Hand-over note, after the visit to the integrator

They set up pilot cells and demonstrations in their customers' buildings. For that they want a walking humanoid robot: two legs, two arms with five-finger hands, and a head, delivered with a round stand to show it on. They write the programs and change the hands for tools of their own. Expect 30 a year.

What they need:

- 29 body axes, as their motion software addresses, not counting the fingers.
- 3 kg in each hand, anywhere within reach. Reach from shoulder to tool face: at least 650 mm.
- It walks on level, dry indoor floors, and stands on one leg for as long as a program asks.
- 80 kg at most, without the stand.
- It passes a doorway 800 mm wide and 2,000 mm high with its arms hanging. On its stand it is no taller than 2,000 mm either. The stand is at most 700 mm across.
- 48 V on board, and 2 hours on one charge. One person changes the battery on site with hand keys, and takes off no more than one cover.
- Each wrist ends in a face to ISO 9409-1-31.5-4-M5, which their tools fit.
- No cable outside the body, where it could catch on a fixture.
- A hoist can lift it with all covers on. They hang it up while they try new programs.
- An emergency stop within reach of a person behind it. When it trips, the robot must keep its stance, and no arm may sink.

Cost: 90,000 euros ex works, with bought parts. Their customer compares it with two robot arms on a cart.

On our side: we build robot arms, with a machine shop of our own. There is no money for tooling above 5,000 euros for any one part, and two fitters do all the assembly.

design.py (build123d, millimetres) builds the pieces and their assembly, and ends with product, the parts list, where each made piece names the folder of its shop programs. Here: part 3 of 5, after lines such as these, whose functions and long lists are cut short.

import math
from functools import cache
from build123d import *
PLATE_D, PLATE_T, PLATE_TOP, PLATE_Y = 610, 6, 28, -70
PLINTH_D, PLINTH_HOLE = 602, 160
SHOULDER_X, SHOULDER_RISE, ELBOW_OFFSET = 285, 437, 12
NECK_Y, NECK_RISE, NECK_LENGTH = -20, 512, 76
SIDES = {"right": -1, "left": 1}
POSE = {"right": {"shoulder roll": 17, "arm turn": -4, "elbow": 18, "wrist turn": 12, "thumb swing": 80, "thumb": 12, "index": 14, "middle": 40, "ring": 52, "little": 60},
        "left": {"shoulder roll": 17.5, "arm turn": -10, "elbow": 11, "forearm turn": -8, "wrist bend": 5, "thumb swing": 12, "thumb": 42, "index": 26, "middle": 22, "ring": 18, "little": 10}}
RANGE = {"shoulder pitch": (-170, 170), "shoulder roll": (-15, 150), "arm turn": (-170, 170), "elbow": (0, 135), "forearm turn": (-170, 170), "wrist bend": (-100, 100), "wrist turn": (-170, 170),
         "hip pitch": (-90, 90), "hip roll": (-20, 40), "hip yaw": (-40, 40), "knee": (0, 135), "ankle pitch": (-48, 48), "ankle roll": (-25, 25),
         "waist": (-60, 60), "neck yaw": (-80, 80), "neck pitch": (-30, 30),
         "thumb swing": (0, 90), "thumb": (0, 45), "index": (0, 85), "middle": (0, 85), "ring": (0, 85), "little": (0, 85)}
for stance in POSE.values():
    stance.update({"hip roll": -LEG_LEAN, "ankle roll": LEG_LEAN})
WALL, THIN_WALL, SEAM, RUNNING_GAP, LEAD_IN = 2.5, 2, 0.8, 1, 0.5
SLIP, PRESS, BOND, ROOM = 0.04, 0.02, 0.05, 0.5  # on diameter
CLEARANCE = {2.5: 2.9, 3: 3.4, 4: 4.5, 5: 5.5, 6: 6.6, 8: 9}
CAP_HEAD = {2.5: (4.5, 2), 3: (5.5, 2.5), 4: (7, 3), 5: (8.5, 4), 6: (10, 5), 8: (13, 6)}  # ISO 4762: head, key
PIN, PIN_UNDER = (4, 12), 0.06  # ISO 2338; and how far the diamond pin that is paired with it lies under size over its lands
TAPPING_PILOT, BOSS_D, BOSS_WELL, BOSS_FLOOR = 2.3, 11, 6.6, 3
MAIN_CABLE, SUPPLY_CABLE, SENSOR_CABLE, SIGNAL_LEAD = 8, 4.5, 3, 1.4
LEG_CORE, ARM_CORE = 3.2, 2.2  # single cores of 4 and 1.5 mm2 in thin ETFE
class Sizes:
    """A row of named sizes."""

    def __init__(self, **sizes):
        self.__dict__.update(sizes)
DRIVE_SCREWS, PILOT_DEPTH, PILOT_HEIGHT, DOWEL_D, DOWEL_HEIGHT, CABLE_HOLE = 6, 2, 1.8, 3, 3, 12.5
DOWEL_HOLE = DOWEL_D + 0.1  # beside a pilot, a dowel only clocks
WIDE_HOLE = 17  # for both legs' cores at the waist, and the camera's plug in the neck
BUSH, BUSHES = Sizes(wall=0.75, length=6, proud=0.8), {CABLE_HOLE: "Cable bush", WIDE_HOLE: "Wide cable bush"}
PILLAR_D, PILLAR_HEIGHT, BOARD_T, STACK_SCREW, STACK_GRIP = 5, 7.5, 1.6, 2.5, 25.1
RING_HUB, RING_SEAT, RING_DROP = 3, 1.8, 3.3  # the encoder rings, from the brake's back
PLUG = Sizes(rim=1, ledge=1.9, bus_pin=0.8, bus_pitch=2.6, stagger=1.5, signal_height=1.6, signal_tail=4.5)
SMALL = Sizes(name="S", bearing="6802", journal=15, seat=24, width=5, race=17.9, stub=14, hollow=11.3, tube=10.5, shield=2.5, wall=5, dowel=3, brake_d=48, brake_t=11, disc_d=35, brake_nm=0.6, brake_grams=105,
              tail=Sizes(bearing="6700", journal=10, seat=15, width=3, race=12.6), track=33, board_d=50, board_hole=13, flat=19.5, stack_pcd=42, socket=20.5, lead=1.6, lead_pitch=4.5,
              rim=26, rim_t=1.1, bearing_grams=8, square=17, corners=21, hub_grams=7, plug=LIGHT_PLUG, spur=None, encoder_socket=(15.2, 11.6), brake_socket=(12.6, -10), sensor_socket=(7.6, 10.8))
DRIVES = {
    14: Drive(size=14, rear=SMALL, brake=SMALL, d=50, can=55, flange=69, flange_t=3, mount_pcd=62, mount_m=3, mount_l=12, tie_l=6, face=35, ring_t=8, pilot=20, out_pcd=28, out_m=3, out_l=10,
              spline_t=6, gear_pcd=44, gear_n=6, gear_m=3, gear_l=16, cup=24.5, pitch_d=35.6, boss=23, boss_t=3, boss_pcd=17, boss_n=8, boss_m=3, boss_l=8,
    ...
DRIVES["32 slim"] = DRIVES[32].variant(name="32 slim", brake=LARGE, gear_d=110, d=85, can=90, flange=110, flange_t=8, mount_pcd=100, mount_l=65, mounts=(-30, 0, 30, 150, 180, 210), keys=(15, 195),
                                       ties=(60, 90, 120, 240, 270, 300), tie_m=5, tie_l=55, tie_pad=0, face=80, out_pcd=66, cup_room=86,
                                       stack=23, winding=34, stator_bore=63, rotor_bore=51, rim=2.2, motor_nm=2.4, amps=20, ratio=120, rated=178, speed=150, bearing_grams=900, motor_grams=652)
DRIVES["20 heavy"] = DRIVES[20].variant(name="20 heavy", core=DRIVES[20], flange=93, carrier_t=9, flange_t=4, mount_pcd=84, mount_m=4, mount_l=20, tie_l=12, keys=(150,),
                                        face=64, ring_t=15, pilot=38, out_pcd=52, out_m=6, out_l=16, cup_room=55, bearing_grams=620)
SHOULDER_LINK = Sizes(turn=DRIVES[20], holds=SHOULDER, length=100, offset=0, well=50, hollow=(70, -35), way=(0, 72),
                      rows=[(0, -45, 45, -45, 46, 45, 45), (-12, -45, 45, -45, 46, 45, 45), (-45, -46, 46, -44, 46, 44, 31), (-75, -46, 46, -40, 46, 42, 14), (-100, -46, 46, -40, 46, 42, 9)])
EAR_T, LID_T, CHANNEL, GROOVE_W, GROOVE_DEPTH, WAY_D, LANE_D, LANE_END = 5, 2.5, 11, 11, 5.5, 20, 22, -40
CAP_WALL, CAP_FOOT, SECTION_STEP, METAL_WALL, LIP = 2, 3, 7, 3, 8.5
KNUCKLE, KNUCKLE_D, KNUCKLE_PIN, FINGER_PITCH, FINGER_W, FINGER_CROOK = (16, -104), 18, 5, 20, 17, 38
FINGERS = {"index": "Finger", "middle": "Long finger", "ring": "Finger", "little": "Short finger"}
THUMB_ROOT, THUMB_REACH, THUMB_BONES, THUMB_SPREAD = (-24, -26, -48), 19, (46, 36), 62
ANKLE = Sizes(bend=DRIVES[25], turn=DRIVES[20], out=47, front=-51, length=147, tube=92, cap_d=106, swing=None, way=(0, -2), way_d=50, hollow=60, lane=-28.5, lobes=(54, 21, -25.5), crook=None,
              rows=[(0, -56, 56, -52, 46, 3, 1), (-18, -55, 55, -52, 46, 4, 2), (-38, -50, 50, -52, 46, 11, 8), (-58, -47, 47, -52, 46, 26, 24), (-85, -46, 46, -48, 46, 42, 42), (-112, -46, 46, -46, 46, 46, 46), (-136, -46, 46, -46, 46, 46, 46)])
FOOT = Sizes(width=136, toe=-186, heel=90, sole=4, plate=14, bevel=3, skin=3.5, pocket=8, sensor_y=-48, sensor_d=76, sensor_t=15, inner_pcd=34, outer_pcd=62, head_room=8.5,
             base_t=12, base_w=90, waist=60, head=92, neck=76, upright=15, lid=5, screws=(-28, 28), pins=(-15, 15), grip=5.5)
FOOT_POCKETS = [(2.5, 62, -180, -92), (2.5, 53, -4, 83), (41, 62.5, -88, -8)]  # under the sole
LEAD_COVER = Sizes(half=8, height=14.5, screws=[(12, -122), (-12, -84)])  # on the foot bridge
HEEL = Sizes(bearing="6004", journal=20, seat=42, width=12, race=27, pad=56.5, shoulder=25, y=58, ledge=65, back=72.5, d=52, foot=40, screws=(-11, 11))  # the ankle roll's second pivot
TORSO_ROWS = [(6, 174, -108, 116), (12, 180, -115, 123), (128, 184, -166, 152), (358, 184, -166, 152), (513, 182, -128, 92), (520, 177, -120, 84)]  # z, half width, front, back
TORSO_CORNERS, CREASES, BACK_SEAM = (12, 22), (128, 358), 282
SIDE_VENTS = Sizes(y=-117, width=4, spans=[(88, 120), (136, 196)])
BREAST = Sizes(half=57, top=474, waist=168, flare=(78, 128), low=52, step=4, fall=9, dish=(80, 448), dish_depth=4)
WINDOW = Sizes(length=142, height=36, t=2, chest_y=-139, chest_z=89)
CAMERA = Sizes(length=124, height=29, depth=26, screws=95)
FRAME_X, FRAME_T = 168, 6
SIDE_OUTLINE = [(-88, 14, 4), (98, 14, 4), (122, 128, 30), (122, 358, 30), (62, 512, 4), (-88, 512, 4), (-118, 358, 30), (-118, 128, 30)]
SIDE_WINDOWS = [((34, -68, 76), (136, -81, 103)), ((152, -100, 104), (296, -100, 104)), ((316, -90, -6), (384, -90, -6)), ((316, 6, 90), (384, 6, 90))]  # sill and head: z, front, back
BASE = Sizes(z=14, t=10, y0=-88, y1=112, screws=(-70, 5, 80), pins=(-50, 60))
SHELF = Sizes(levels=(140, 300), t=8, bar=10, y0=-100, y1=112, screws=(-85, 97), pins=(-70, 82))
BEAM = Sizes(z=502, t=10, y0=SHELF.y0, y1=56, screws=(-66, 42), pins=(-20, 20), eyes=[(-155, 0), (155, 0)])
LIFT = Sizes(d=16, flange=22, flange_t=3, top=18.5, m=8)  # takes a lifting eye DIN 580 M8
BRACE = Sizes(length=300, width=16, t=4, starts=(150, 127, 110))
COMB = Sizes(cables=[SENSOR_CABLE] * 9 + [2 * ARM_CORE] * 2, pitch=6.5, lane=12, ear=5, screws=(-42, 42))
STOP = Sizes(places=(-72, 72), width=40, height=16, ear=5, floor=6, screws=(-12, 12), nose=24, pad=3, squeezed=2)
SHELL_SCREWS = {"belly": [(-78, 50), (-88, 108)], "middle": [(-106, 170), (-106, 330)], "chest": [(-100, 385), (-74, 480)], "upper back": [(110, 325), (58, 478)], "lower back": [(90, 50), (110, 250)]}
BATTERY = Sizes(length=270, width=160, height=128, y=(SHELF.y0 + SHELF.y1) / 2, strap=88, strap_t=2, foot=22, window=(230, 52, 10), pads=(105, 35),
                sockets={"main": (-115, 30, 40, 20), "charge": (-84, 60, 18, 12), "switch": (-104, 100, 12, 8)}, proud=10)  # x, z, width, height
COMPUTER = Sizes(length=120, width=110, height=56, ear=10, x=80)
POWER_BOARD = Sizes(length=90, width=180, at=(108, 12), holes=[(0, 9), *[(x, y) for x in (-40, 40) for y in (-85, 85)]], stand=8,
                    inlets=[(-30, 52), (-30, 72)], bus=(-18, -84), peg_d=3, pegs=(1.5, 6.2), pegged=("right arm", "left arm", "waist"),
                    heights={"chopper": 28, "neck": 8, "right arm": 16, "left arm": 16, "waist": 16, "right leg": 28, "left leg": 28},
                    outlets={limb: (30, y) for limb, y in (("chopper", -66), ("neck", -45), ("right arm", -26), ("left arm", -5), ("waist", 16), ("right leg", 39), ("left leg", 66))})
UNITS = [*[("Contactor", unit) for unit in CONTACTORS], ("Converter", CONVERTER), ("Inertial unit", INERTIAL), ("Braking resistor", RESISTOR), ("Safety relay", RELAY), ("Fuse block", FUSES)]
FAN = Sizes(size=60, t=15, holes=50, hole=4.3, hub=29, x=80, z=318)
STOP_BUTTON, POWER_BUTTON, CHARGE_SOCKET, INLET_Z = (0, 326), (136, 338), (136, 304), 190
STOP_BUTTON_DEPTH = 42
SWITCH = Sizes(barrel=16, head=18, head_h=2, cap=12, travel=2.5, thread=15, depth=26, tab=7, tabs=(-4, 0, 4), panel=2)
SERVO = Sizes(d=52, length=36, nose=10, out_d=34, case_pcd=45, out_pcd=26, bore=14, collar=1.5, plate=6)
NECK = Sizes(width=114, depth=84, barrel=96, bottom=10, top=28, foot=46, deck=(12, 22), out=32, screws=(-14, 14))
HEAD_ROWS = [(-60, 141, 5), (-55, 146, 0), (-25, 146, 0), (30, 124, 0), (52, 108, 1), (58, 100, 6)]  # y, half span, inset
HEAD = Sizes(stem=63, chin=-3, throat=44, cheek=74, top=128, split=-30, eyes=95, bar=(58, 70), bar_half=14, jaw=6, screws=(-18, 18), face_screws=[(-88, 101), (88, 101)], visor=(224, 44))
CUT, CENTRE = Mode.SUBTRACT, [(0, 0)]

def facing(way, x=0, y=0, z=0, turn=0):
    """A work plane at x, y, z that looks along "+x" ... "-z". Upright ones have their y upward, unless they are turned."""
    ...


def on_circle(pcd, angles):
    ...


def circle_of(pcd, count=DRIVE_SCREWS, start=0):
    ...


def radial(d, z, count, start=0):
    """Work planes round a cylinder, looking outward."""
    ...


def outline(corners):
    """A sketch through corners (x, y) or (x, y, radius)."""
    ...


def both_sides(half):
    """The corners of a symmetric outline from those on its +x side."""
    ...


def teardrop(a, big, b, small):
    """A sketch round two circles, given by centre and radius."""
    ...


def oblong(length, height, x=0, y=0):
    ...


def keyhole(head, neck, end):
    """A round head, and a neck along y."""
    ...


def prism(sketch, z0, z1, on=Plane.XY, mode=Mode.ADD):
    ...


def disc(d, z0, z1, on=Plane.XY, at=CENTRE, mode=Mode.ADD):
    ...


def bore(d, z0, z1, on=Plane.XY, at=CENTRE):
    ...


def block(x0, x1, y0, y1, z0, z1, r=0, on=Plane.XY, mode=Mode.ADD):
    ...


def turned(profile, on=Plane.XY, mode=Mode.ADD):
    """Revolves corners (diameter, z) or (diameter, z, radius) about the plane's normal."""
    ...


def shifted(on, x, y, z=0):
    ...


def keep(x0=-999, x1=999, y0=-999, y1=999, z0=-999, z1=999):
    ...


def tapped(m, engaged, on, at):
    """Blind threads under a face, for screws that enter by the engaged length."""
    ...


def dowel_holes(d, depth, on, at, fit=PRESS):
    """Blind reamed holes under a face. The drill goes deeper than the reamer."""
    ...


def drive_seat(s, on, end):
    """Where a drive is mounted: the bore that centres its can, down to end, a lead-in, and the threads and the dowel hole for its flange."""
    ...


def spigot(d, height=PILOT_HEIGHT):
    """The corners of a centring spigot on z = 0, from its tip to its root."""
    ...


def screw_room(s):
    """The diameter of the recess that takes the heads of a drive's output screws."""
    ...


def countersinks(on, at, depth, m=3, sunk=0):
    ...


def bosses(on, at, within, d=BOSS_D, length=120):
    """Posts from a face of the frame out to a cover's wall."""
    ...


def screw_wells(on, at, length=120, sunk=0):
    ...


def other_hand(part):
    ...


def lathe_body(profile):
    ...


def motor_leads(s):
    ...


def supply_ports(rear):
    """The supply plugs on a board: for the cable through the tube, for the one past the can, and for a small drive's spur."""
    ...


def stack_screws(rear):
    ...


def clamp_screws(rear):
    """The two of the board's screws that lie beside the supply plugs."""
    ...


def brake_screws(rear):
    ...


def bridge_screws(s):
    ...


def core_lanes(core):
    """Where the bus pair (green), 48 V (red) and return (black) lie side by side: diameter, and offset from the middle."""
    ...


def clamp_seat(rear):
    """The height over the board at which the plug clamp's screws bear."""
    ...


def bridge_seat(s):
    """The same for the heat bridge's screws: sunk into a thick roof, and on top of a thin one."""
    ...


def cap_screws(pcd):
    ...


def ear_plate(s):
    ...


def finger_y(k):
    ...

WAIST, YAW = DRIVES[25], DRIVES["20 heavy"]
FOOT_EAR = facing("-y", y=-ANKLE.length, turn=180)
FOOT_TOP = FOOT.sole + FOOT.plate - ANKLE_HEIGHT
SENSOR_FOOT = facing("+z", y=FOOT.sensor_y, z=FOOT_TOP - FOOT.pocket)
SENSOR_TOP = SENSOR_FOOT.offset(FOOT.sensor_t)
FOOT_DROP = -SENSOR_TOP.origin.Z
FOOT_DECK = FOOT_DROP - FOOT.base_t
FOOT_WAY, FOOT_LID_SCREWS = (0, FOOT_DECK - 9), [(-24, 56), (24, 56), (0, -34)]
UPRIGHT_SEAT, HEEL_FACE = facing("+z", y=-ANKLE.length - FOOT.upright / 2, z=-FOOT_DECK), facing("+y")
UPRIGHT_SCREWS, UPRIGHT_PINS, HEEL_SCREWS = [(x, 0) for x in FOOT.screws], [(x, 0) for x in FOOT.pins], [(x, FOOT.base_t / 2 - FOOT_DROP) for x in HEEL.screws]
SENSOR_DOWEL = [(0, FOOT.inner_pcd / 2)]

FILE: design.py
def make_heel_post():
    """Slides over the heel bearing, which floats in it. Its ledge stands on the bridge"""
    seat, floor = HEEL.seat + PRESS, HEEL.y + HEEL.width + 0.5
    with BuildPart() as post:
        prism(keyhole(HEEL.d, HEEL.foot, FOOT_DROP), HEEL.y, HEEL.back, facing("+y", turn=180))
        turned([(0, HEEL.y), (seat + 2 * LEAD_IN, HEEL.y), (seat, HEEL.y + LEAD_IN), (seat, floor), (0, floor)], HEEL_FACE, CUT)
        block(-HEEL.foot, HEEL.foot, -FOOT_DROP, -FOOT_DECK, HEEL.y, HEEL.ledge, on=HEEL_FACE, mode=CUT)
        prism(teardrop((0, -42), 11, (0, 20 - FOOT_DECK), 11), HEEL.y, floor, HEEL_FACE, CUT)
        bore(CLEARANCE[5], HEEL.ledge, HEEL.back, HEEL_FACE, HEEL_SCREWS)
    return post.part


def make_lead_cover():
    """A tunnel for the force sensor's lead, from the bracket to the sensor's hub. Two of the sensor's screw heads reach into its walls"""
    c, deck = LEAD_COVER, facing("+z", z=-FOOT_DECK)
    hub, bracket = (0, FOOT.sensor_y), (0, -ANKLE.length)
    with BuildPart() as cover:
        prism(teardrop(hub, c.half, bracket, c.half), 0, c.height, deck)
        for x, y in c.screws:
            prism(teardrop((x, y), BOSS_D / 2, (0, y), BOSS_D / 2), 0, BOSS_FLOOR, deck)
        prism(teardrop(hub, c.half - THIN_WALL, bracket, c.half - THIN_WALL), 0, c.height - THIN_WALL, deck, CUT)
        bore(CAP_HEAD[5][0] + 2 * ROOM, 0, 5 + ROOM, SENSOR_TOP.offset(FOOT.base_t), circle_of(FOOT.inner_pcd))
        bore(CLEARANCE[3], 0, BOSS_FLOOR, deck, c.screws)
        keep(y0=SEAM / 2 - ANKLE.length)
    return cover.part


def make_instep_cover():
    face = FOOT_EAR.offset(FOOT.upright)
    with BuildPart() as cover:
        prism(keyhole(FOOT.head, FOOT.neck, FOOT_DECK - SEAM), 0, FOOT.lid, face)
        fillet(cover.edges().group_by(Axis.Y)[0], 3)
        bore(screw_room(ANKLE.turn), 0, FOOT.lid - WALL, face)
        countersinks(face.offset(FOOT.lid), FOOT_LID_SCREWS, FOOT.lid)
    return cover.part


def make_foot_sensor():
    """Its hub has a pilot, where the cable enters, and a dowel."""
    with BuildPart() as sensor:
        turned([(0, 0), (FOOT.sensor_d, 0), (FOOT.sensor_d, FOOT.sensor_t - 1), (48, FOOT.sensor_t - 1), (48, FOOT.sensor_t), (0, FOOT.sensor_t)])
        turned([(0, DOWEL_HEIGHT), *spigot(CABLE_HOLE, DOWEL_HEIGHT), (0, 0)], Plane.XY.offset(FOOT.sensor_t))
        disc(DOWEL_D, FOOT.sensor_t, FOOT.sensor_t + DOWEL_HEIGHT, at=SENSOR_DOWEL)
        bore(5, FOOT.sensor_t - 10, FOOT.sensor_t, at=circle_of(FOOT.inner_pcd))
        bore(4, 0, 11, at=circle_of(FOOT.outer_pcd))
    return sensor.part


def foot_outline():
    return outline(both_sides([(FOOT.width / 2, FOOT.toe, 10), (FOOT.width / 2, -20, 100), (FOOT.width / 2 - 10, FOOT.heel, 24)]))


def make_foot_plate():
    low, seat = FOOT_TOP - FOOT.plate, FOOT.sensor_d + 2 * SLIP
    with BuildPart() as plate:
        prism(foot_outline(), low, FOOT_TOP)
        chamfer(plate.edges().group_by(Axis.Z)[-1], FOOT.bevel)
        turned([(0, 0), (seat, 0), (seat, FOOT.pocket - LEAD_IN), (seat + 2 * LEAD_IN, FOOT.pocket), (0, FOOT.pocket)], SENSOR_FOOT, CUT)
        bore(CLEARANCE[4], -FOOT.plate, 0, SENSOR_FOOT, circle_of(FOOT.outer_pcd))
        bore(FOOT.head_room, -FOOT.plate, -3.5, SENSOR_FOOT, circle_of(FOOT.outer_pcd))
        for x0, x1, y0, y1 in FOOT_POCKETS:
            for span in ((x0, x1), (-x1, -x0)):
                block(*span, y0, y1, low, FOOT_TOP - FOOT.skin, 10.5, mode=CUT)
    return plate.part


def make_sole():
    with BuildPart() as sole:
        prism(foot_outline(), 0, FOOT.sole)
        bore(FOOT.head_room, 0, FOOT.sole, facing("+z", y=FOOT.sensor_y), circle_of(FOOT.outer_pcd))  # for the force sensor's screws
    return sole.part


def make_display_plate():
    with BuildPart() as plate:
        disc(PLATE_D, 0, PLATE_T)
    return plate.part


def make_plinth():
    with BuildPart() as plinth:
        disc(PLINTH_D, 0, PLATE_TOP - PLATE_T)
        bore(PLINTH_HOLE, 0, PLATE_TOP)
    return plinth.part


# ================================================================ torso frame
SHOULDER_FACES = {side: facing(way, side * (SHOULDER_X - SHOULDER_LINK.length), z=SHOULDER_RISE) for side, way in ((1, "+x"), (-1, "-x"))}
CROSS_PLATES = [(BASE, BASE.z), *[(SHELF, z) for z in SHELF.levels], (BEAM, BEAM.z)]
FRAME_SCREWS, FRAME_PINS = [(y, z + p.t / 2) for p, z in CROSS_PLATES for y in p.screws], [(y, z + p.t / 2) for p, z in CROSS_PLATES for y in p.pins]
STRAP_SCREWS = [(side * (BATTERY.length / 2 + BATTERY.foot - 7), y) for side in (-1, 1) for y in (-35, 35)]
FRONT_EDGE, BACK_EDGE = facing("-y", y=SHELF.y0), facing("+y", y=SHELF.y1)


def braces():
    """One diagonal for each storey of the frame: the edge it lies on, and its two ends there."""
    base, low, high, beam = BASE.z + BASE.t / 2, *(z + SHELF.t / 2 for z in SHELF.levels), BEAM.z + BEAM.t / 2
    return [(edge, (edge.x_dir.X * x, z0), (edge.x_dir.X * (x - math.sqrt(BRACE.length ** 2 - (z1 - z0) ** 2)), z1))
            for x, (edge, z0, z1) in zip(BRACE.starts, ((BACK_EDGE, low, base), (FRONT_EDGE, low, high), (FRONT_EDGE, high, beam)))]


def make_brace():
    with BuildPart() as brace:
        prism(oblong(BRACE.length + BRACE.width, BRACE.width, BRACE.length / 2), 0, BRACE.t)
        bore(CLEARANCE[4], 0, BRACE.t, at=[(0, 0), (BRACE.length, 0)])
    return brace.part


def make_side_plate():
    """Carries a shoulder drive and the shells. All its holes go through, so that it serves on both sides."""
    s, half = SHOULDER_LINK.turn, FRAME_T / 2
    shoulder = facing("+x", z=SHOULDER_RISE)
    with BuildPart() as plate:
        prism(outline(SIDE_OUTLINE), -half, half, Plane.YZ)
        for (sill, *low), (head, *high) in SIDE_WINDOWS:
            prism(outline([(y, sill, 14) for y in low] + [(y, head, 14) for y in reversed(high)]), -half, half, Plane.YZ, CUT)
        d = s.can + ROOM
        turned([(0, half), (d + 2 * LEAD_IN, half), (d, half - LEAD_IN), (d, LEAD_IN - half), (d + 2 * LEAD_IN, -half), (0, -half)], shoulder, CUT)
        bore(s.mount_m, -half, half, shoulder, on_circle(s.mount_pcd, s.mounts))
        bore(s.rear.dowel + PRESS, -half, half, shoulder, on_circle(s.mount_pcd, s.keys))
        bore(CLEARANCE[4], -half, half, Plane.YZ, FRAME_SCREWS)
        bore(PIN[0] - PRESS, -half, half, Plane.YZ, FRAME_PINS)
        bore(3, -half, half, Plane.YZ, [spot for spots in SHELL_SCREWS.values() for spot in spots])
    return plate.part


def cross_plate(p, levels, corner=0):
    """A plate between the side plates, tapped and reamed in both ends, and tapped in its edges for the braces."""
    block(-FRAME_X, FRAME_X, p.y0, p.y1, 0, p.t, corner)
    for edge, *ends in braces():
        for x, z in ends:
            if z - p.t / 2 in levels:
                tapped(4, 8, edge, [(x, p.t / 2)])
    for side, way in ((1, "+x"), (-1, "-x")):
        tapped(4, 8, facing(way, side * FRAME_X), [(side * y, p.t / 2) for y in p.screws])
        dowel_holes(PIN[0], PIN[1] - FRAME_T + 1, facing(way, side * FRAME_X), [(side * y, p.t / 2) for y in p.pins])


def unit_screws(unit, x=0, y=0, turn=0):
    return [(x + dx, y + dy) for dx, dy in circle_of(unit.length + unit.ear, 2, turn)]


def make_base_plate():
    with BuildPart() as plate:
        cross_plate(BASE, [BASE.z], 12)
        drive_seat(WAIST, facing("-z", z=-BASE.z), -BASE.z - BASE.t)
        bore(3, 0, BASE.t, at=[(POWER_BOARD.at[0] + x, POWER_BOARD.at[1] + y) for x, y in POWER_BOARD.holes] + [spot for _, unit in UNITS for spot in unit_screws(unit, *unit.at, unit.turn)])
        rib = POWER_BOARD.at[1] + POWER_BOARD.holes[0][1]
        for span in ((-60, rib - 4), (rib + 4, 82)):
            block(66, 152, *span, 0, BASE.t, 14, mode=CUT)
        for span in ((-66, -35), (-20, 86)):
            block(-140, -76, *span, 0, BASE.t, 14, mode=CUT)
    return plate.part


def make_shelf():
    """The lower one carries the battery, the upper one the computers."""
    with BuildPart() as shelf:
        cross_plate(SHELF, SHELF.levels)
        tapped(4, 7, FRONT_EDGE, [(x, SHELF.t / 2) for x in COMB.screws])
        for edge in (FRONT_EDGE, BACK_EDGE):
            tapped(4, 7, edge, [(middle + x, SHELF.t / 2) for middle in STOP.places for x in STOP.screws])
        for x0, x1 in ((-144, -50), (-42, 42), (50, 144)):
            for y0, y1 in ((SHELF.y0 + 14, -SHELF.bar / 2), (SHELF.bar / 2, SHELF.y1 - 14)):
                block(x0, x1, y0, y1, 0, SHELF.t, 14, mode=CUT)
        bore(3, 0, SHELF.t, at=[spot for side in (-1, 1) for spot in unit_screws(COMPUTER, side * COMPUTER.x)])
        bore(4, 0, SHELF.t, at=STRAP_SCREWS)
    return shelf.part


def servo_seat(on):
    bore(SERVO.out_d + 2, -SERVO.nose, 0, on)
    bore(CLEARANCE[3], -SERVO.nose, 0, on, circle_of(SERVO.case_pcd, 4, 45))


def make_shoulder_beam():
    neck = facing("+z", y=NECK_Y, z=BEAM.t)
    with BuildPart() as beam:
        cross_plate(BEAM, [BEAM.z])
        servo_seat(neck)
        bore(SERVO.d + 4, SERVO.plate - SERVO.nose, 0, neck)
        for x0, x1 in ((-140, -38), (38, 140)):
            block(x0, x1, BEAM.y0 + 14, BEAM.y1 - 14, 0, BEAM.t, 14, mode=CUT)
        for y0, y1 in ((BEAM.y0 + 14, NECK_Y - 36), (NECK_Y + 36, BEAM.y1 - 14)):
            block(-28, 28, y0, y1, 0, BEAM.t, 10.5, mode=CUT)
        bore(LIFT.d - PRESS, 0, BEAM.t, at=BEAM.eyes)
    return beam.part


def lifting_socket_profile(hole):
    d = LIFT.d + PRESS
    return [(d - 2 * LEAD_IN, LIFT.top), (d, LIFT.top - LEAD_IN), (d, 0), (LIFT.flange, 0), (LIFT.flange, -LIFT.flange_t)], [(hole, LIFT.top), (hole, -LIFT.flange_t)]


def make_lifting_socket():
    """Its flange bears under the shoulder beam, and its thread comes up through the roof: hoist and tether go on with all shells in place."""
    with BuildPart() as socket:
        lathe_body(lifting_socket_profile(LIFT.m))
    return socket.part

def make_battery():
    """Its keyed, latching sockets face the door."""
    with BuildPart() as battery:
        block(-BATTERY.length / 2, BATTERY.length / 2, 0, BATTERY.height, -BATTERY.width / 2, BATTERY.width / 2, 6, Plane.XZ)
        for x, z, width, height in BATTERY.sockets.values():
            block(x - width / 2, x + width / 2, z - height / 2, z + height / 2, -BATTERY.width / 2 - BATTERY.proud, 0, 3, Plane.XZ)
    return battery.part


def make_battery_stop():
    """Lies on the shelf and screws to its edge: two in front of the battery, and two behind it."""
    half, deck = STOP.width / 2, SHELF.t / 2
    with BuildPart() as stop:
        block(-half, half, -7, deck + STOP.floor, 0, STOP.ear)
        block(-half, half, deck, deck + STOP.floor, -STOP.nose, 0)
        block(-half, half, deck, deck + STOP.height, -STOP.nose, STOP.ear - STOP.nose)
        bore(CLEARANCE[4], 0, STOP.ear, at=[(x, 0) for x in STOP.screws])
    return stop.part


def make_battery_pad():
    with BuildPart() as pad:
        Box(STOP.width, STOP.height - 1, STOP.pad, align=(Align.CENTER, Align.CENTER, Align.MAX))
    return pad.part


def comb_slot(k):
    return (k - (len(COMB.cables) - 1) / 2) * COMB.pitch


def make_cable_comb():
    """On a shelf's front edge. The cables snap into it, and it takes their weight off the plugs."""
    half, end, depth = comb_slot(len(COMB.cables)) - 2, COMB.screws[1] + 6, COMB.lane + 4
    with BuildPart() as comb:
        block(-end, end, -5, 5, 0, COMB.ear, 2)
        block(-half, half, -SHELF.t / 2, SHELF.t / 2, 0, depth)
        for k, d in enumerate(COMB.cables):
            bore(d, -SHELF.t, SHELF.t, Plane.XZ, [(comb_slot(k), COMB.lane)])
            block(comb_slot(k) - 0.35 * d, comb_slot(k) + 0.35 * d, -SHELF.t, SHELF.t, COMB.lane, depth, mode=CUT)
        bore(CLEARANCE[4], 0, COMB.ear, at=[(x, 0) for x in COMB.screws])
    return comb.part


def make_battery_strap():
    """A tunnel that the battery slides into from behind, under four pads that press it onto the shelf."""
    b, t = BATTERY, BATTERY.strap_t
    x, top = b.length / 2 + ROOM, b.height + STOP.squeezed
    with BuildPart() as strap:
        inner = [(x, top, t), (x, 0, 2 * t), (b.length / 2 + b.foot, 0)]
        outer = [(b.length / 2 + b.foot, t), (x + t, t, t), (x + t, top + t, 2 * t)]
        prism(outline(both_sides(inner + outer)), -b.strap / 2, b.strap / 2, Plane.XZ)
        with BuildSketch(Plane.XY.offset(top)):
            RectangleRounded(*b.window)
        extrude(amount=t, mode=CUT)
        bore(CLEARANCE[5], 0, t, at=STRAP_SCREWS)
    return strap.part


def make_unit(unit, fins=0):
    """A bought box that is screwed down by two ears."""
    with BuildPart() as box:
        block(-unit.length / 2, unit.length / 2, -unit.width / 2, unit.width / 2, 0, unit.height, 4)
        block(-unit.length / 2 - unit.ear, unit.length / 2 + unit.ear, -7, 7, 0, 3, 2)
        bore(CLEARANCE[3], 0, 3, at=unit_screws(unit))
        for k in range(fins):
            x = (k + 1) * unit.length / (fins + 1) - unit.length / 2
            block(x - 3, x + 3, -unit.width, unit.width, 0.7 * unit.height, unit.height, mode=CUT)
    return box.part


def make_power_board():
    p = POWER_BOARD
    with BuildPart() as board:
        block(-p.length / 2, p.length / 2, -p.width / 2, p.width / 2, 0, BOARD_T)
        bore(3.2, 0, BOARD_T, at=p.holes)
        bore(p.peg_d, 0, BOARD_T, at=[(x + p.pegs[0], y + side * p.pegs[1]) for x, y in map(p.outlets.get, p.pegged) for side in (-1, 1)])  # for the pegs of the Mega-Fit headers
    return board.part


def make_board_spacer():
    with BuildPart() as spacer:
        disc(6, 0, POWER_BOARD.stand)
        bore(3.2, 0, POWER_BOARD.stand)
    return spacer.part


FAN_SCREWS = circle_of(FAN.holes * math.sqrt(2), 4, 45)


def make_fan():
    half = FAN.size / 2
    with BuildPart() as fan:
        block(-half, half, -half, half, -FAN.t, 0, 4)
        bore(FAN.size - 3, -FAN.t, 0)
        disc(FAN.hub, -FAN.t, -1)
        for blade in radial(20, -FAN.t / 2, 7):
            prism(outline([(-5, -6), (-5, -5), (5, 6), (5, 5)]), 0, half - 11, blade)
        bore(FAN.hole, -FAN.t, 0, at=FAN_SCREWS)
    return fan.part


def make_stop_button():
    with BuildPart() as button:
        turned([(0, -STOP_BUTTON_DEPTH), (21, -STOP_BUTTON_DEPTH), (21, -14), (22, -14), (22, 0), (30, 0), (30, 8), (22, 8), (22, 16), (40, 16), (40, 28, 8), (0, 28)])
    return button.part


def make_power_button():
    s = SWITCH
    with BuildPart() as body:
        turned([(0, -s.depth), (s.barrel - 2, -s.depth), (s.barrel - 2, -s.thread), (s.barrel, -s.thread), (s.barrel, 0), (s.head, 0), (s.head, s.head_h - 0.8), (s.head - 1.6, s.head_h), (0, s.head_h)])
        bore(s.cap + 0.2, s.head_h - 2.6 - s.travel, s.head_h)
        for x in s.tabs:
            block(x - 0.25, x + 0.25, -1.4, 1.4, -s.depth - s.tab, -s.depth)
        bore(1.2, -s.barrel, s.barrel, facing("+x", z=2 - s.depth - s.tab))
    return body.part


def make_power_button_cap():
    s = SWITCH
    with BuildPart() as cap:
        turned([(0, s.head_h - s.travel), (s.cap, s.head_h - s.travel), (s.cap, s.head_h + 0.3, 0.25), (0, s.head_h + 0.3)])
    return cap.part


def make_power_button_nut():
    with BuildPart() as nut:
        with BuildSketch(Plane.XY.offset(-SWITCH.panel)):
            RegularPolygon(SWITCH.head / 2, 6, major_radius=False)
            Circle(SWITCH.barrel / 2 + SLIP, mode=CUT)
        extrude(amount=-3)
    return nut.part


def make_lock_nut():
    with BuildPart() as nut:
        with BuildSketch():
            RegularPolygon(3.5, 6, major_radius=False)
        extrude(amount=3.2)
        turned([(0, 3.2), (6.6, 3.2), (5.6, 5), (0, 5)])
        bore(4, 0, 5)
    return nut.part


def make_charge_socket():
    with BuildPart() as socket:
        turned([(0, -16), (16, -16), (16, 0), (20, 0), (20, 2), (16, 2), (16, 7), (13, 7), (13, -3), (0, -3)])
    return socket.part


def make_socket_cap():
    """Stretched over the charging socket's nose."""
    with BuildPart() as cap:
        turned([(15.7, 2), (19, 2), (19, 9, 1), (0, 9), (0, 7), (15.7, 7)])
    return cap.part


def make_panel_nut(d):
    with BuildPart() as nut:
        with BuildSketch():
            RegularPolygon(d / 2 + 3, 6, major_radius=False)
            Circle(d / 2, mode=CUT)
        extrude(amount=-4)
    return nut.part


# ================================================================ torso shells
BACK_FACE = facing("+y", y=TORSO_ROWS[2][3])
CHEST_WINDOW = facing("-y", y=WINDOW.chest_y, z=WINDOW.chest_z)
SHELL_FACES = {side: facing(way, side * (FRAME_X + FRAME_T)) for side, way in ((1, "+x"), (-1, "-x"))}


def flank(grow):
    """The field beside the hourglass-shaped breast plate, seen from the front."""
    b, far = BREAST, 200
    x = b.half - grow
    with BuildSketch() as field:
        with BuildLine():
            Bezier((far, b.top + grow), (120 - grow, b.top + grow), (x + 6, 425 + grow), (x, CREASES[1] - 4))
            Polyline((x, CREASES[1] - 4), (x, b.waist), (b.flare[0] - grow, b.flare[1] - 3 - grow), (far, b.low - 12 - grow), (far, b.top + grow))
        make_face()
    return field.sketch


def dish(grow):
    """The hollow inside the flank's upper arc."""
    (x, top), far, low = BREAST.dish, 200, CREASES[1] + 4 - grow
    with BuildSketch() as field:
        with BuildLine():
            Bezier((far, top + grow), (135 - grow, top + grow), (x + 8 - grow, 412 + grow), (x - grow, low))
            Polyline((x - grow, low), (far, low), (far, top + grow))
        make_face()
    return field.sketch


def relief(field, depth):
    """What is taken off the chest within a field. It deepens toward the side."""
    rows = [(TORSO_ROWS[1][0], TORSO_ROWS[1][2]), *[(z, front) for z, _, front, _ in TORSO_ROWS[2:5]]]
    with BuildPart() as cut:
        loft([Plane.XY.offset(z) * outline([(40, -250), (210, -250), (210, front + depth + BREAST.fall), (40, front + depth)]) for z, front in rows], ruled=True)
        prism(field, 0, 300, Plane.XZ, Mode.INTERSECT)
    return [cut.part, other_hand(cut.part)]


@cache
def torso_skin(depth):
    lift = {0: depth, 1: depth / 2, len(TORSO_ROWS) - 2: -depth / 2, len(TORSO_ROWS) - 1: -depth}
    nose, tail = (corner - depth / 2 for corner in TORSO_CORNERS)
    with BuildPart() as skin:
        loft([Plane.XY.offset(z + lift.get(k, 0)) * outline(both_sides([(half - depth - nose / 1.5, front + depth), (half - depth, front + depth + 2 * nose), (half - depth, back - depth - tail), (half - depth - tail, back - depth)]))
              for k, (z, half, front, back) in enumerate(TORSO_ROWS)], ruled=True)
        add(relief(flank(depth), BREAST.step + depth), mode=CUT)
        add(relief(dish(depth), BREAST.step + BREAST.dish_depth + depth), mode=CUT)
    return skin.part


def shell_screws(name, side):
    return [(side * y, z) for y, z in SHELL_SCREWS[name]]


def torso_shell(name, **zone):
    """A part of the torso's wall, with its bosses on the side plates."""
    add(torso_skin(0))
    add(torso_skin(WALL), mode=CUT)
    keep(**zone)
    bore(DRIVES[20].flange + 6, -SHOULDER_X, SHOULDER_X, facing("+x", z=SHOULDER_RISE))
    bore(WAIST.flange + 4, 0, BASE.z)
    bore(NECK.foot + 28, NECK_RISE, NECK_RISE + 20, at=[(0, NECK_Y)])
    bore(LIFT.d + 2 * SEAM, NECK_RISE, NECK_RISE + 20, at=BEAM.eyes)
    for low, high in SIDE_VENTS.spans:
        prism(teardrop((SIDE_VENTS.y, low), SIDE_VENTS.width / 2, (SIDE_VENTS.y, high), SIDE_VENTS.width / 2), -SHOULDER_X, SHOULDER_X, Plane.YZ, CUT)
    for side, face in SHELL_FACES.items():
        bosses(face, shell_screws(name, side), torso_skin(WALL / 2))
        screw_wells(face, shell_screws(name, side))


def camera_seat(on):
    return on.offset(-WINDOW.t - 1 - CAMERA.depth)


CAMERA_SCREWS = [(-CAMERA.screws / 2, 0), (CAMERA.screws / 2, 0)]


def camera_pocket(on, within):
    """A cradle for a depth camera behind a window, whose outer face lies on the plane."""
    seat = camera_seat(on)
    with BuildPart() as cradle:
        prism(oblong(WINDOW.length + 2 * WALL, WINDOW.height + 2 * WALL), -WINDOW.t - WALL, 40, on)
        prism(oblong(CAMERA.length + 1 + 2 * WALL, CAMERA.height + 1 + 2 * WALL), -BOSS_FLOOR, CAMERA.depth, seat)
        add(within, mode=Mode.INTERSECT)
    add(cradle.part)
    prism(oblong(WINDOW.length + SEAM, WINDOW.height + SEAM), -WINDOW.t, 50, on, CUT)
    prism(oblong(CAMERA.length + 1, CAMERA.height + 1), 0, 50, seat, CUT)
    bore(CLEARANCE[4], -BOSS_FLOOR, 0, seat, CAMERA_SCREWS)
    bore(14, -BOSS_FLOOR, 0, seat)


def make_belly_shell():
    with BuildPart() as shell:
        torso_shell("belly", y1=-SEAM / 2, z1=CREASES[0] - SEAM / 2)
        camera_pocket(CHEST_WINDOW, torso_skin(WALL / 2))
    return shell.part


def make_middle_shell():
    with BuildPart() as shell:
        torso_shell("middle", y1=-SEAM / 2, z0=CREASES[0] + SEAM / 2, z1=CREASES[1] - SEAM / 2)
    return shell.part


def make_chest_shell():
    with BuildPart() as shell:
        torso_shell("chest", y1=-SEAM / 2, z0=CREASES[1] + SEAM / 2)
    return shell.part


def vents(x, z, lengths):
    for k, length in enumerate(lengths):
        prism(oblong(length, 4, x, z + 7 * (k - (len(lengths) - 1) / 2)), -2 * WALL, 1, BACK_FACE, CUT)


def make_lower_back_shell():
    """The battery's door, with the air inlets. No lead goes to it"""
    with BuildPart() as shell:
        torso_shell("lower back", y0=SEAM / 2, z1=BACK_SEAM - SEAM / 2)
        for side in (-1, 1):
            vents(side * FAN.x, INLET_Z, [80] * 7)
    return shell.part


def make_upper_back_shell():
    """With the fans' outlets, and the panel holes of stop button (22), power button and charging socket (16)"""
    with BuildPart() as shell:
        torso_shell("upper back", y0=SEAM / 2, z0=BACK_SEAM + SEAM / 2)
        for side in (-1, 1):
            vents(side * FAN.x, FAN.z, [34, 48, 54, 56, 54, 48, 34])
            bore(CLEARANCE[4], -2 * WALL, 1, shifted(BACK_FACE, side * FAN.x, FAN.z), FAN_SCREWS)
            block(side * 22 - 1.5, side * 22 + 1.5, SHELF.y1 + ROOM, BACK_FACE.origin.Y - 1, SHELF.levels[1] - 2, CREASES[1] - 2)  # a blow on the button goes into the shelf
        bore(22.4, -2 * WALL, 1, BACK_FACE, [STOP_BUTTON])
        bore(SWITCH.barrel + 0.4, -2 * WALL, 1, BACK_FACE, [POWER_BUTTON, CHARGE_SOCKET])
    return shell.part


def make_window():
    with BuildPart() as window:
        prism(oblong(WINDOW.length, WINDOW.height), 0, WINDOW.t)
    return window.part


def make_camera():
    with BuildPart() as camera:
        prism(oblong(CAMERA.length, CAMERA.height), 0, CAMERA.depth)
        for x, d in ((-47.5, 15), (-12, 9), (22, 13), (47.5, 15)):  # imagers, projector and colour camera
            turned([(0, CAMERA.depth), (d, CAMERA.depth), (d - 4, CAMERA.depth - 2.5), (0, CAMERA.depth - 1.5)], facing("+z", x), CUT)
        bore(4, 0, 7, at=CAMERA_SCREWS)
    return camera.part


# ================================================================ neck (origin on the yaw servo's output) and head (origin on the pitch axis)
NECK_FACE, HEAD_FACE = facing("+x", NECK.out, z=NECK_LENGTH), facing("+x", NECK.out)
NECK_HALF = SERVO.d / 2 + 2
NECK_BACK, NECK_SCREWS = facing("+y", y=NECK_HALF), [(x, sum(NECK.deck) / 2) for x in NECK.screws]
HEAD_BACK, HEAD_SCREWS = facing("+y", y=HEAD.bar_half), [(x, sum(HEAD.bar) / 2) for x in HEAD.screws]
SERVO_DOWEL = [(0, SERVO.out_pcd / 2)]
HEAD_JOIN, HEAD_WINDOW = facing("+y", y=HEAD.split), facing("-y", y=HEAD_ROWS[0][0] + 1, z=HEAD.eyes)


def make_servo_case():
    with BuildPart() as case:
        disc(SERVO.d, -SERVO.nose - SERVO.length, -SERVO.nose)
        bore(SERVO.out_d + 0.1, -SERVO.nose - 8, 0)
        bore(SERVO.bore, -SERVO.nose - SERVO.length, 0)
        bore(3, -SERVO.nose - 8, 0, at=circle_of(SERVO.case_pcd, 4, 45))
    return case.part


def make_servo_output():
    with BuildPart() as output:
        disc(SERVO.out_d, -SERVO.nose - 7.9, 0)
        disc(WIDE_HOLE - SLIP, 0, SERVO.collar)
        disc(DOWEL_D, 0, DOWEL_HEIGHT, at=SERVO_DOWEL)
        bore(SERVO.bore, -SERVO.length, SERVO.collar)
        bore(3, -10, 0, at=circle_of(SERVO.out_pcd, 4, 45))
    return output.part


def make_neck_bracket():
    """Stands on the yaw servo and holds the pitch servo"""
    x0 = NECK.out - SERVO.nose
    x1 = x0 + SERVO.plate
    with BuildPart() as bracket:
        disc(SERVO.out_d + 2, 0, NECK.deck[0])
        block(-x1, x1, -NECK_HALF, NECK_HALF, *NECK.deck)
        block(x0, x1, -NECK_HALF, NECK_HALF, NECK.deck[0], NECK_LENGTH)
        disc(2 * NECK_HALF, -SERVO.nose, SERVO.plate - SERVO.nose, NECK_FACE)
        servo_seat(NECK_FACE)
        bore(CLEARANCE[3], 0, NECK.deck[1], at=circle_of(SERVO.out_pcd, 4, 45))
        bore(DOWEL_HOLE, 0, NECK.deck[1], at=SERVO_DOWEL)
        bore(WIDE_HOLE, 0, NECK.deck[1])
        tapped(3, 5, NECK_BACK, NECK_SCREWS)
    return bracket.part


def neck_skin(depth):
    with BuildPart() as skin:
        block(depth - NECK.width / 2, NECK.width / 2 - depth, depth - NECK.depth / 2, NECK.depth / 2 - depth, NECK.bottom - depth, NECK_LENGTH, 6 - depth)
        disc(NECK.barrel - 2 * depth, depth - NECK.width / 2, NECK.width / 2 - depth, facing("+x", z=NECK_LENGTH))
    return skin.part


def make_neck_cover():
    """Its barrel top fills the head's opening at every tilt."""
    with BuildPart() as cover:
        add(neck_skin(0))
        add(neck_skin(THIN_WALL), mode=CUT)
        keep(z1=NECK_LENGTH + NECK.top)
        bosses(NECK_BACK, NECK_SCREWS, neck_skin(WALL / 2))
        screw_wells(NECK_BACK, NECK_SCREWS)
    return cover.part


def make_head_bracket():
    """From the pitch servo up to a bar across the head"""
    with BuildPart() as bracket:
        prism(outline(both_sides([(SERVO.out_d / 2, -SERVO.out_d / 2, 14), (SERVO.out_d / 2, 20), (HEAD.bar_half, HEAD.bar[0] - 4), (HEAD.bar_half, HEAD.bar[1])])), 0, SERVO.plate, HEAD_FACE)
        block(-NECK.out + 6, NECK.out, -HEAD.bar_half, HEAD.bar_half, *HEAD.bar)
        bore(CLEARANCE[3], 0, SERVO.plate, HEAD_FACE, circle_of(SERVO.out_pcd, 4, 45))
        bore(DOWEL_HOLE, 0, SERVO.plate, HEAD_FACE, SERVO_DOWEL)
        bore(WIDE_HOLE, 0, SERVO.plate, HEAD_FACE)
        tapped(3, 5, HEAD_BACK, HEAD_SCREWS)
    return bracket.part


@cache
def head_skin(depth):
    """A wide brow on a narrow stem."""
    def face(y, span, margin):
        e, h = margin + depth, HEAD
        stem = h.stem - min(margin, 1) - depth
        half = [(stem, h.chin - depth), (stem, h.throat + e / 2, 18 + e), (span - 22 - depth / 2, h.cheek + e, 34 - e), (span + 7 - 1.5 * depth, h.top - e, 17 - e)]
        return Plane.XZ.offset(-y) * outline(both_sides(half))

    ends = {0: depth, 1: depth / 2, len(HEAD_ROWS) - 2: -depth / 2, len(HEAD_ROWS) - 1: -depth}
    with BuildPart() as skin:
        loft([face(y + ends.get(k, 0), span, margin) for k, (y, span, margin) in enumerate(HEAD_ROWS)], ruled=True)
    return skin.part


def make_face_shell():
    with BuildPart() as shell:
        add(head_skin(0))
        add(head_skin(WALL), mode=CUT)
        keep(y1=HEAD.split - SEAM)
        camera_pocket(HEAD_WINDOW, head_skin(WALL / 2))
        bosses(facing("-y", y=HEAD.split), HEAD.face_screws, head_skin(WALL / 2), 8)
        bore(TAPPING_PILOT, -9, 0, HEAD_JOIN, HEAD.face_screws)
        prism(oblong(*HEAD.visor), 0, WALL, HEAD_WINDOW, CUT)  # the sunk band across the brow
    return shell.part


def make_head_shell():
    h, x0, x1 = HEAD, 6 - NECK.out, NECK.out - 2
    with BuildPart() as socket:  # slides over the bracket's bar, and is tied to the roof by two ribs
        block(x0, x1, -h.bar_half, h.top, h.bar[0] - h.jaw, h.bar[1] + h.jaw)
        for x in (x0, x1 - WALL):
            block(x, x + WALL, h.bar_half - h.jaw, h.top, h.bar[1], h.top)
        add(head_skin(WALL / 2), mode=Mode.INTERSECT)
        block(x0, x1, -h.bar_half, h.bar_half, h.bar[0] - ROOM / 2, h.bar[1] + ROOM / 2, mode=CUT)
        block(-11, 11, h.bar_half + 4, 50, 0, h.top, 3, mode=CUT)
    with BuildPart() as shell:
        add(head_skin(0))
        add(head_skin(THIN_WALL), mode=CUT)
        keep(y0=HEAD.split)
        add(socket.part)
        bosses(HEAD_JOIN, h.face_screws, head_skin(WALL / 2))
        screw_wells(HEAD_JOIN, h.face_screws)
        screw_wells(HEAD_BACK, HEAD_SCREWS)
    return shell.part


# ================================================================ putting it together
PLACES, BODIES, JOINS, JOINTS, COUPLES, MOTORS, ORDER, CABLES, TOOLS = {}, {"pelvis": []}, [], [], [], [], [], [], []
UP, DOWN, FRONT, BACK, OUT, IN = (0, 0, 1), (0, 0, -1), (0, -1, 0), (0, 1, 0), (1, 0, 0), (-1, 0, 0)
FLIP = Rot(180, 0, 0)


def point(frame, p=(0, 0, 0)):
    return [round(v, 4) for v in (frame * Pos(*p)).position]


def heading(frame, way):
    return [round(v, 7) for v in ((frame * Pos(*way)).position - frame.position).normalized()]


def on_face(frame, plane, z=0):
    return frame * plane.offset(z).location


def copy_of(piece, place, body):
    PLACES.setdefault(piece, []).append(place)
    BODIES.setdefault(body, []).append(latest(piece))
    return latest(piece)


def latest(piece):
    return f"{piece}-{len(PLACES[piece])}"


def step(steps, names, frame, way=UP, travel=150):
    steps.append({"put": names, "from": heading(frame, way), "travel": travel} if steps and any("put" in s for s in steps) else {"put": names})


def fit(steps, piece, place, body, way=UP, travel=150):
    """One copy, which comes from the given side of its own frame."""
    name = copy_of(piece, place, body)
    step(steps, [name], place, way, travel)
    return name


def screws(steps, name, face, spots, body, room=110):
    """Screws whose heads bear on a face. Cap screws are class 12.9, and every thread in metal is set with threadlocker."""
    step(steps, [copy_of(f"Screw {name}", face * Pos(x, y), body) for x, y in spots], face, UP, float(name.split("x")[-1]) + room)


def aside(name, steps):
    """A group that is built on the bench."""
    ORDER.append({"group": name, "steps": steps})
    return [f"@{name}"]


def angle(side, axis):
    return POSE.get(side, {}).get(axis, 0)


def hinge(side, axis, parent, child, frame, way):
    name = f"{side} {axis}".strip()
    JOINTS.append({"name": name, "type": "hinge", "on": parent, "moves": child, "at": point(frame), "axis": heading(frame, way), "range": [end - angle(side, axis) for end in RANGE[axis]]})
    return name


def via(body, frame, *spots):
    """Points of a cable, each a place and a direction. In a plug a third vector says how the cores lie side by side."""
    return [[body, point(frame, p), *(heading(frame, way) for way in ways)] for p, *ways in spots]


def backward(run):
    return [[body, p, [-v for v in way], *across] for body, p, way, *across in reversed(run)]


def cable(d, *runs, finish="black rubber"):
    CABLES.append({"d": d, "finish": finish, "through": [spot[:3] for run in runs for spot in run]})


def harness(core, *runs, cores=("red", "black", "green")):
    """Loose cores: side by side where their lie is given, and between those places a bundle that twists mostly in its long stretches."""
    spots = [(body, *map(Vector, vectors)) for run in runs for body, *vectors in run]
    sides, lengths, last = [spots[0][3] if len(spots[0]) > 3 else Plane(spots[0][1], z_dir=spots[0][2]).x_dir], [0], 0
    for k, ((_, start, before, *_), (_, p, way, *across)) in enumerate(zip(spots, spots[1:]), 1):
        bend = before.cross(way)
        sides.append(sides[-1].rotate(Axis((0, 0, 0), bend), before.get_angle(way)) if bend.length > 0.01 else sides[-1])
        lengths.append(lengths[-1] + (p - start).length ** 3)  # the long stretches take nearly all of the turn
        if across:
            turn = sides[k].get_signed_angle(across[0], way)
            for i in range(last + 1, k + 1):
                sides[i] = sides[i].rotate(Axis((0, 0, 0), spots[i][2]), turn * (lengths[i] - lengths[last]) / (lengths[k] - lengths[last]))
            last = k
    for colour in cores:
        d, lane = core_lanes(core)[colour]
        nested = (0, math.sqrt(d * d + 2 * d * core) / 2) if colour == "green" else (lane - SIGNAL_LEAD / 2, 0)
        lies = [(lane, 0) if across else nested for _, _, _, *across in spots]
        cable(d, [[body, [round(c, 3) for c in p + side * u + side.cross(way) * v], list(way)] for (body, p, way, *_), side, (u, v) in zip(spots, sides, lies)], finish=f"{colour} rubber")


def fit_bearing(steps, b, place, way, shaft, inner, outer, kind="Ball", join="press"):
    """Presses or bonds a ball bearing onto its shaft."""
    races = [copy_of(f"{kind} bearing {b.bearing} {race}", place, body) for race, body in (("inner", inner), ("outer", outer))]
    step(steps, races, place, way)
    JOINS.append([races[0], shaft, join])


def press_pins(steps, face, spots, piece, body):
    """Pairs of pins along a face's x, which stand out of it by half their length. The round one locates; the diamond one only clocks, so that its hole may stray along the pair."""
    pins = [copy_of(("Dowel", "Diamond pin")[k % 2], face * Pos(x, y, -PIN[1] / 2), body) for k, (x, y) in enumerate(spots)]
    step(steps, pins, face, travel=40)
    JOINS.extend([pin, piece, "press"] for pin in pins)


def build_drive(s, joint, at, out, fixed, moving):
    """Builds a cartridge on the bench, from the output bearing back to the board. It comes apart again: the encoder rings pull off, and the can unscrews."""
    own, k, r, rotor = s.name, s.core.name, s.rear, f"{joint} rotor"
    core, core_out = (frame * Pos(0, 0, s.z_gear - s.core.z_gear) for frame in (at, out))
    spindle, can, steps = [], [], []
    shaft = fit(spindle, f"Rotor shaft {k}", core, rotor)
    magnets = fit(spindle, f"Rotor {k}", core, rotor, DOWN)
    fit_bearing(spindle, r, at * Pos(0, 0, s.z_front), UP, shaft, rotor, fixed)
    fit(spindle, f"Wave washer {r.name}", at * Pos(0, 0, s.z_front + r.width), fixed)
    fit(spindle, f"Bearing shield {k}", core, fixed)
    cam = fit(spindle, f"Wave generator {k}", core, rotor)
    housing = fit(can, f"Drive housing {own}", at, fixed)
    stator = fit(can, f"Stator {k}", core, fixed)
    output, flange = copy_of(f"Output bearing {own} inner", out, moving), copy_of(f"Output bearing {own} outer", at, fixed)
    step(steps, [flange, output], at)
    seal = fit(steps, f"Lip seal {own}", at, fixed)
    cup = fit(steps, f"Flexspline {k}", core_out, moving, DOWN)
    screws(steps, f"ISO4762 M{s.boss_m}x{s.boss_l}", out * Pos(0, 0, -s.ring_t - s.boss_t) * FLIP, circle_of(s.boss_pcd, s.boss_n), moving)
    tube = fit(steps, f"Cable tube {k}", core_out, moving, DOWN)
    wiper = fit(steps, f"Tube seal {r.name}", out * Pos(0, 0, s.z_gear + s.spline_t), moving, DOWN)
    fit(steps, f"Circular spline {k}", core, fixed, DOWN)
    step(steps, aside(f"{joint} spindle", spindle), at, DOWN)
    if not s.stepped:
        screws(steps, f"ISO4762 M{s.gear_m}x{s.gear_l}", at * Pos(0, 0, s.z_gear - r.shield) * FLIP, circle_of(s.gear_pcd, s.gear_n), fixed)
    step(steps, aside(f"{joint} can", can), at, DOWN)
    screws(steps, f"ISO4762 M{s.tie_m}x{s.tie_l}", at * Pos(0, 0, s.z_flange + s.tie_pad), on_circle(s.mount_pcd, s.ties), fixed)
    end, tail, top = at * Pos(0, 0, s.z_end), at * Pos(0, 0, s.z_brake), at * Pos(0, 0, s.z_board) * FLIP
    # No anvil reaches the shaft's nose in the flexspline, so rear bearing and motor encoder ring slide on and are bonded: medium-strength anaerobic retaining compound with activator, which a puller breaks.
    fit_bearing(steps, r, end, DOWN, shaft, rotor, fixed, "Flanged", "glue")  # locates the rotor both ways against the gear's thrust
    hub = fit(steps, f"Brake hub {r.name}", end, rotor, DOWN)
    step(steps, [copy_of(f"Brake {s.brake.name}", end, fixed), copy_of(f"Brake disc {s.brake.name}", end, rotor)], at, DOWN)
    screws(steps, f"ISO4762 M{STACK_SCREW}x16", tail * FLIP, brake_screws(r), fixed)
    fast = fit(steps, f"Motor encoder ring {r.name}", tail, rotor, DOWN)
    slow = fit(steps, f"Output encoder ring {r.name}", tail, moving, DOWN)  # this ring and the tube's thin tail bearing are bonded likewise
    fit_bearing(steps, r.tail, tail * Pos(0, 0, -RING_DROP - r.tail.width), DOWN, tube, moving, fixed, join="glue")
    fit(steps, f"Encoder reader {r.name}", tail, fixed, DOWN)
    fit(steps, f"Drive board {r.name}", top * Pos(0, 0, -BOARD_T), fixed)
    screws(steps, f"ISO4762 M{STACK_SCREW}x25", top, stack_screws(r)[1:2], fixed)
    fit(steps, f"Motor plug {r.name}", top, fixed)
    if s.bridge:
        sink = []
        bridge = fit(sink, s.bridge.name, top, fixed)
        JOINS.append([fit(sink, s.bridge.pad_name, top, fixed, DOWN), bridge, "glue"])
        step(steps, aside(f"{joint} heat bridge", sink), top)
        screws(steps, f"ISO4762 M{STACK_SCREW}x30", top * Pos(0, 0, bridge_seat(s)), bridge_screws(s), fixed)
    JOINS.extend([[magnets, shaft, "glue"], [cam, shaft, "glue"], [hub, shaft, "glue"], [fast, shaft, "glue"], [slow, tube, "glue"], [stator, housing, "glue"],
                  [seal, flange, "press"], [tube, output, "press"], [wiper, tube, "press"]])
    # motor phases, brake coil and encoder reader, each round the flat into its plug, which faces that way
    bend, level = 3 * r.lead, PLUG.ledge + r.lead / 2
    for x, y in motor_leads(s):
        cable(r.lead, via(fixed, at, ((x, y, s.z_wall + 1), DOWN), ((x, y, s.z_end), DOWN)), via(fixed, top, ((r.flat + bend, -y, level - bend), UP), ((r.flat, -y, level), IN)), finish="orange rubber")
    for (x, y), d, start, colour in ((r.brake_socket, SIGNAL_LEAD, -BOARD_T - PILLAR_HEIGHT - 1, "red"), (r.encoder_socket, SIGNAL_LEAD / 2, RING_DROP + 1 - BOARD_T - PILLAR_HEIGHT, "white")):
        cable(d, via(fixed, top, ((r.flat, y, start), OUT), ((r.flat + 2 * d + 2, y, (start + PLUG.signal_height) / 2), UP), ((x + PLUG.signal_tail, y, PLUG.signal_height), IN)), finish=f"{colour} rubber")
    return steps, stator, magnets, cam, cup


def from_plug(drive, port, way=1):
    """A cable's start in a supply plug and under the clamp. It leaves along the board's y, or against it."""
    p, x, y = supply_ports(drive.s.rear)[port]
    return via(drive.fixed, drive.board, *[((x, y + way * along, PLUG.ledge + p.core / 2), (0, way, 0), OUT) for along in (p.half, p.reach)])


def fit_plugs(steps, drive, ports=("tube", "can")):
    r = drive.s.rear
    step(steps, [copy_of(f"Supply plug {p.name}", drive.board * Pos(x, y), drive.fixed) for p, x, y in map(supply_ports(r).get, ports)], drive.board, travel=40)
    fit(steps, f"Plug clamp {r.name}", drive.board, drive.fixed, travel=40)
    screws(steps, f"ISO4762 M{STACK_SCREW}x30", drive.board * Pos(0, 0, clamp_seat(r)), clamp_screws(r), drive.fixed, 40)


def mount_drive(steps, s, joint, at, out, fixed, moving, ports=("tube", "can")):
    """Plugs the given ports, puts a drive into its seat, and gives the cable's way from its board to its output face. A drive under a cap is plugged later."""
    axis, drive = JOINTS[-1], Sizes(s=s, out=out, fixed=fixed, moving=moving, board=at * Pos(0, 0, s.z_board) * FLIP)
    bench, stator, magnets, cam, cup = build_drive(s, joint, at, out, fixed, moving)
    if ports:
        fit_plugs(bench, drive, ports)
    step(steps, aside(f"{joint} drive", bench), at)
    screws(steps, f"ISO4762 M{s.mount_m}x{s.mount_l}", at * Pos(0, 0, s.z_flange), on_circle(s.mount_pcd, s.mounts), fixed)
    JOINTS.append({"name": f"{joint} rotor", "type": "hinge", "on": fixed, "moves": f"{joint} rotor", "at": point(at, (0, 0, s.z_stack)), "axis": axis["axis"]})
    COUPLES.append({"follows": f"{joint} rotor", "drive": joint, "ratio": -s.ratio if axis["on"] == fixed else s.ratio, "between": [cam, cup], "unit": True})
    MOTORS.append({"joint": joint, "by": [stator, magnets], "rated": s.rated, "peak": s.peak, "speed": s.speed, "brake": True})
    level, bend = PLUG.ledge + s.rear.plug.core / 2, s.rear.board_hole / 2 + 2
    drive.spare = from_plug(drive, "can")
    drive.run = from_plug(drive, "tube") + via(fixed, drive.board, ((0, -bend, level), BACK, OUT), ((0, 0, level - bend), DOWN, OUT)) + via(moving, out, ((0, 0, -PILOT_DEPTH), UP))
    return drive


def sensor_lead(drive):
    """From the force sensor's socket on the last board of a limb, down the cable tube beside the cores."""
    (x, y), level, bend = SMALL.sensor_socket, PLUG.signal_height, 3 * SIGNAL_LEAD
    lane = y - PLUG.signal_tail - bend
    return via(drive.fixed, drive.board, ((x, lane + bend, level), FRONT), ((x - bend, lane, level), IN), ((x - 2 * bend, lane, level - bend), DOWN))


def fit_bush(steps, face, link, body, hole=CABLE_HOLE):
    JOINS.append([fit(steps, BUSHES[hole], face * Pos(0, 0, BUSH.proud), body), latest(link), "glue"])


def bolt_output(steps, drive, link, plate=None, wall=None, standard="ISO4762", hole=CABLE_HOLE):
    """Screws a link to a drive's output. plate: its thickness under the heads; wall: round the cable."""
    s, plate = drive.s, plate or ear_plate(drive.s)
    screws(steps, f"{standard} M{s.out_m}x{s.out_l + 4 * (plate > ear_plate(s))}", drive.out * Pos(0, 0, plate), circle_of(s.out_pcd), drive.moving)
    fit_bush(steps, drive.out * Pos(0, 0, wall or plate), link, drive.moving, hole)


def fit_cap(steps, piece, face, pcd, body):
    fit(steps, piece, face, body, travel=60)
    screws(steps, "ISO4762 M2.5x8", face * Pos(0, 0, CAP_FOOT), cap_screws(pcd), body)


def through_housing(h, frame, turn):
    """From the rim of the bend drive's board, under its can, into the turn drive's plug: from the front if there is a lane, or else down the middle and back."""
    floor, level = ARM_CORE / 2 - h.bend.can / 2 - GROOVE_DEPTH, PLUG.ledge + ARM_CORE / 2 - h.length - h.turn.z_board
    if h.lane:
        return via(turn.fixed, frame, ((0, h.front + 2, floor), BACK, OUT), ((0, h.lane - LANE_D / 2, floor), BACK)) + backward(turn.spare)
    return via(turn.fixed, frame, ((0, h.front + 2, floor), BACK, OUT), ((0, -17, floor), BACK), ((0, -8, (floor + level) / 2), DOWN)) + backward(from_plug(turn, "can", -1))

def build_hand(side, frame, body):
    """The bought hand."""
    s, steps = SIDES[side], []
    palm = fit(steps, f"Palm {side}", frame, body)
    turn = Rot(0, 0, 90 - 90 * s)

    def joint(axis, piece, place, parent, fixed, way):
        name = copy_of(piece, place, f"{side} {axis}")
        steps[0]["put"].append(name)
        MOTORS.append({"joint": hinge(side, axis, parent, f"{side} {axis}", place, way), "by": [fixed, name], "rated": 0.8, "peak": 1.2, "speed": 200, "brake": True})  # its screw locks without current
        return name

    for k, (finger, piece) in enumerate(FINGERS.items()):
        joint(finger, piece, frame * Pos(s * KNUCKLE[0], finger_y(k), KNUCKLE[1]) * turn * Rot(0, angle(side, finger), 0), body, palm, BACK)
    root = frame * Pos(s * THUMB_ROOT[0], *THUMB_ROOT[1:]) * turn * Rot(0, 0, s * (90 - angle(side, "thumb swing")))
    base = joint("thumb swing", "Thumb base", root, body, palm, (0, 0, -s))
    joint("thumb", "Thumb", root * Pos(-THUMB_REACH) * Rot(0, THUMB_SPREAD - angle(side, "thumb"), 0), f"{side} thumb swing", base, FRONT)
    return aside(f"{side} hand", steps)
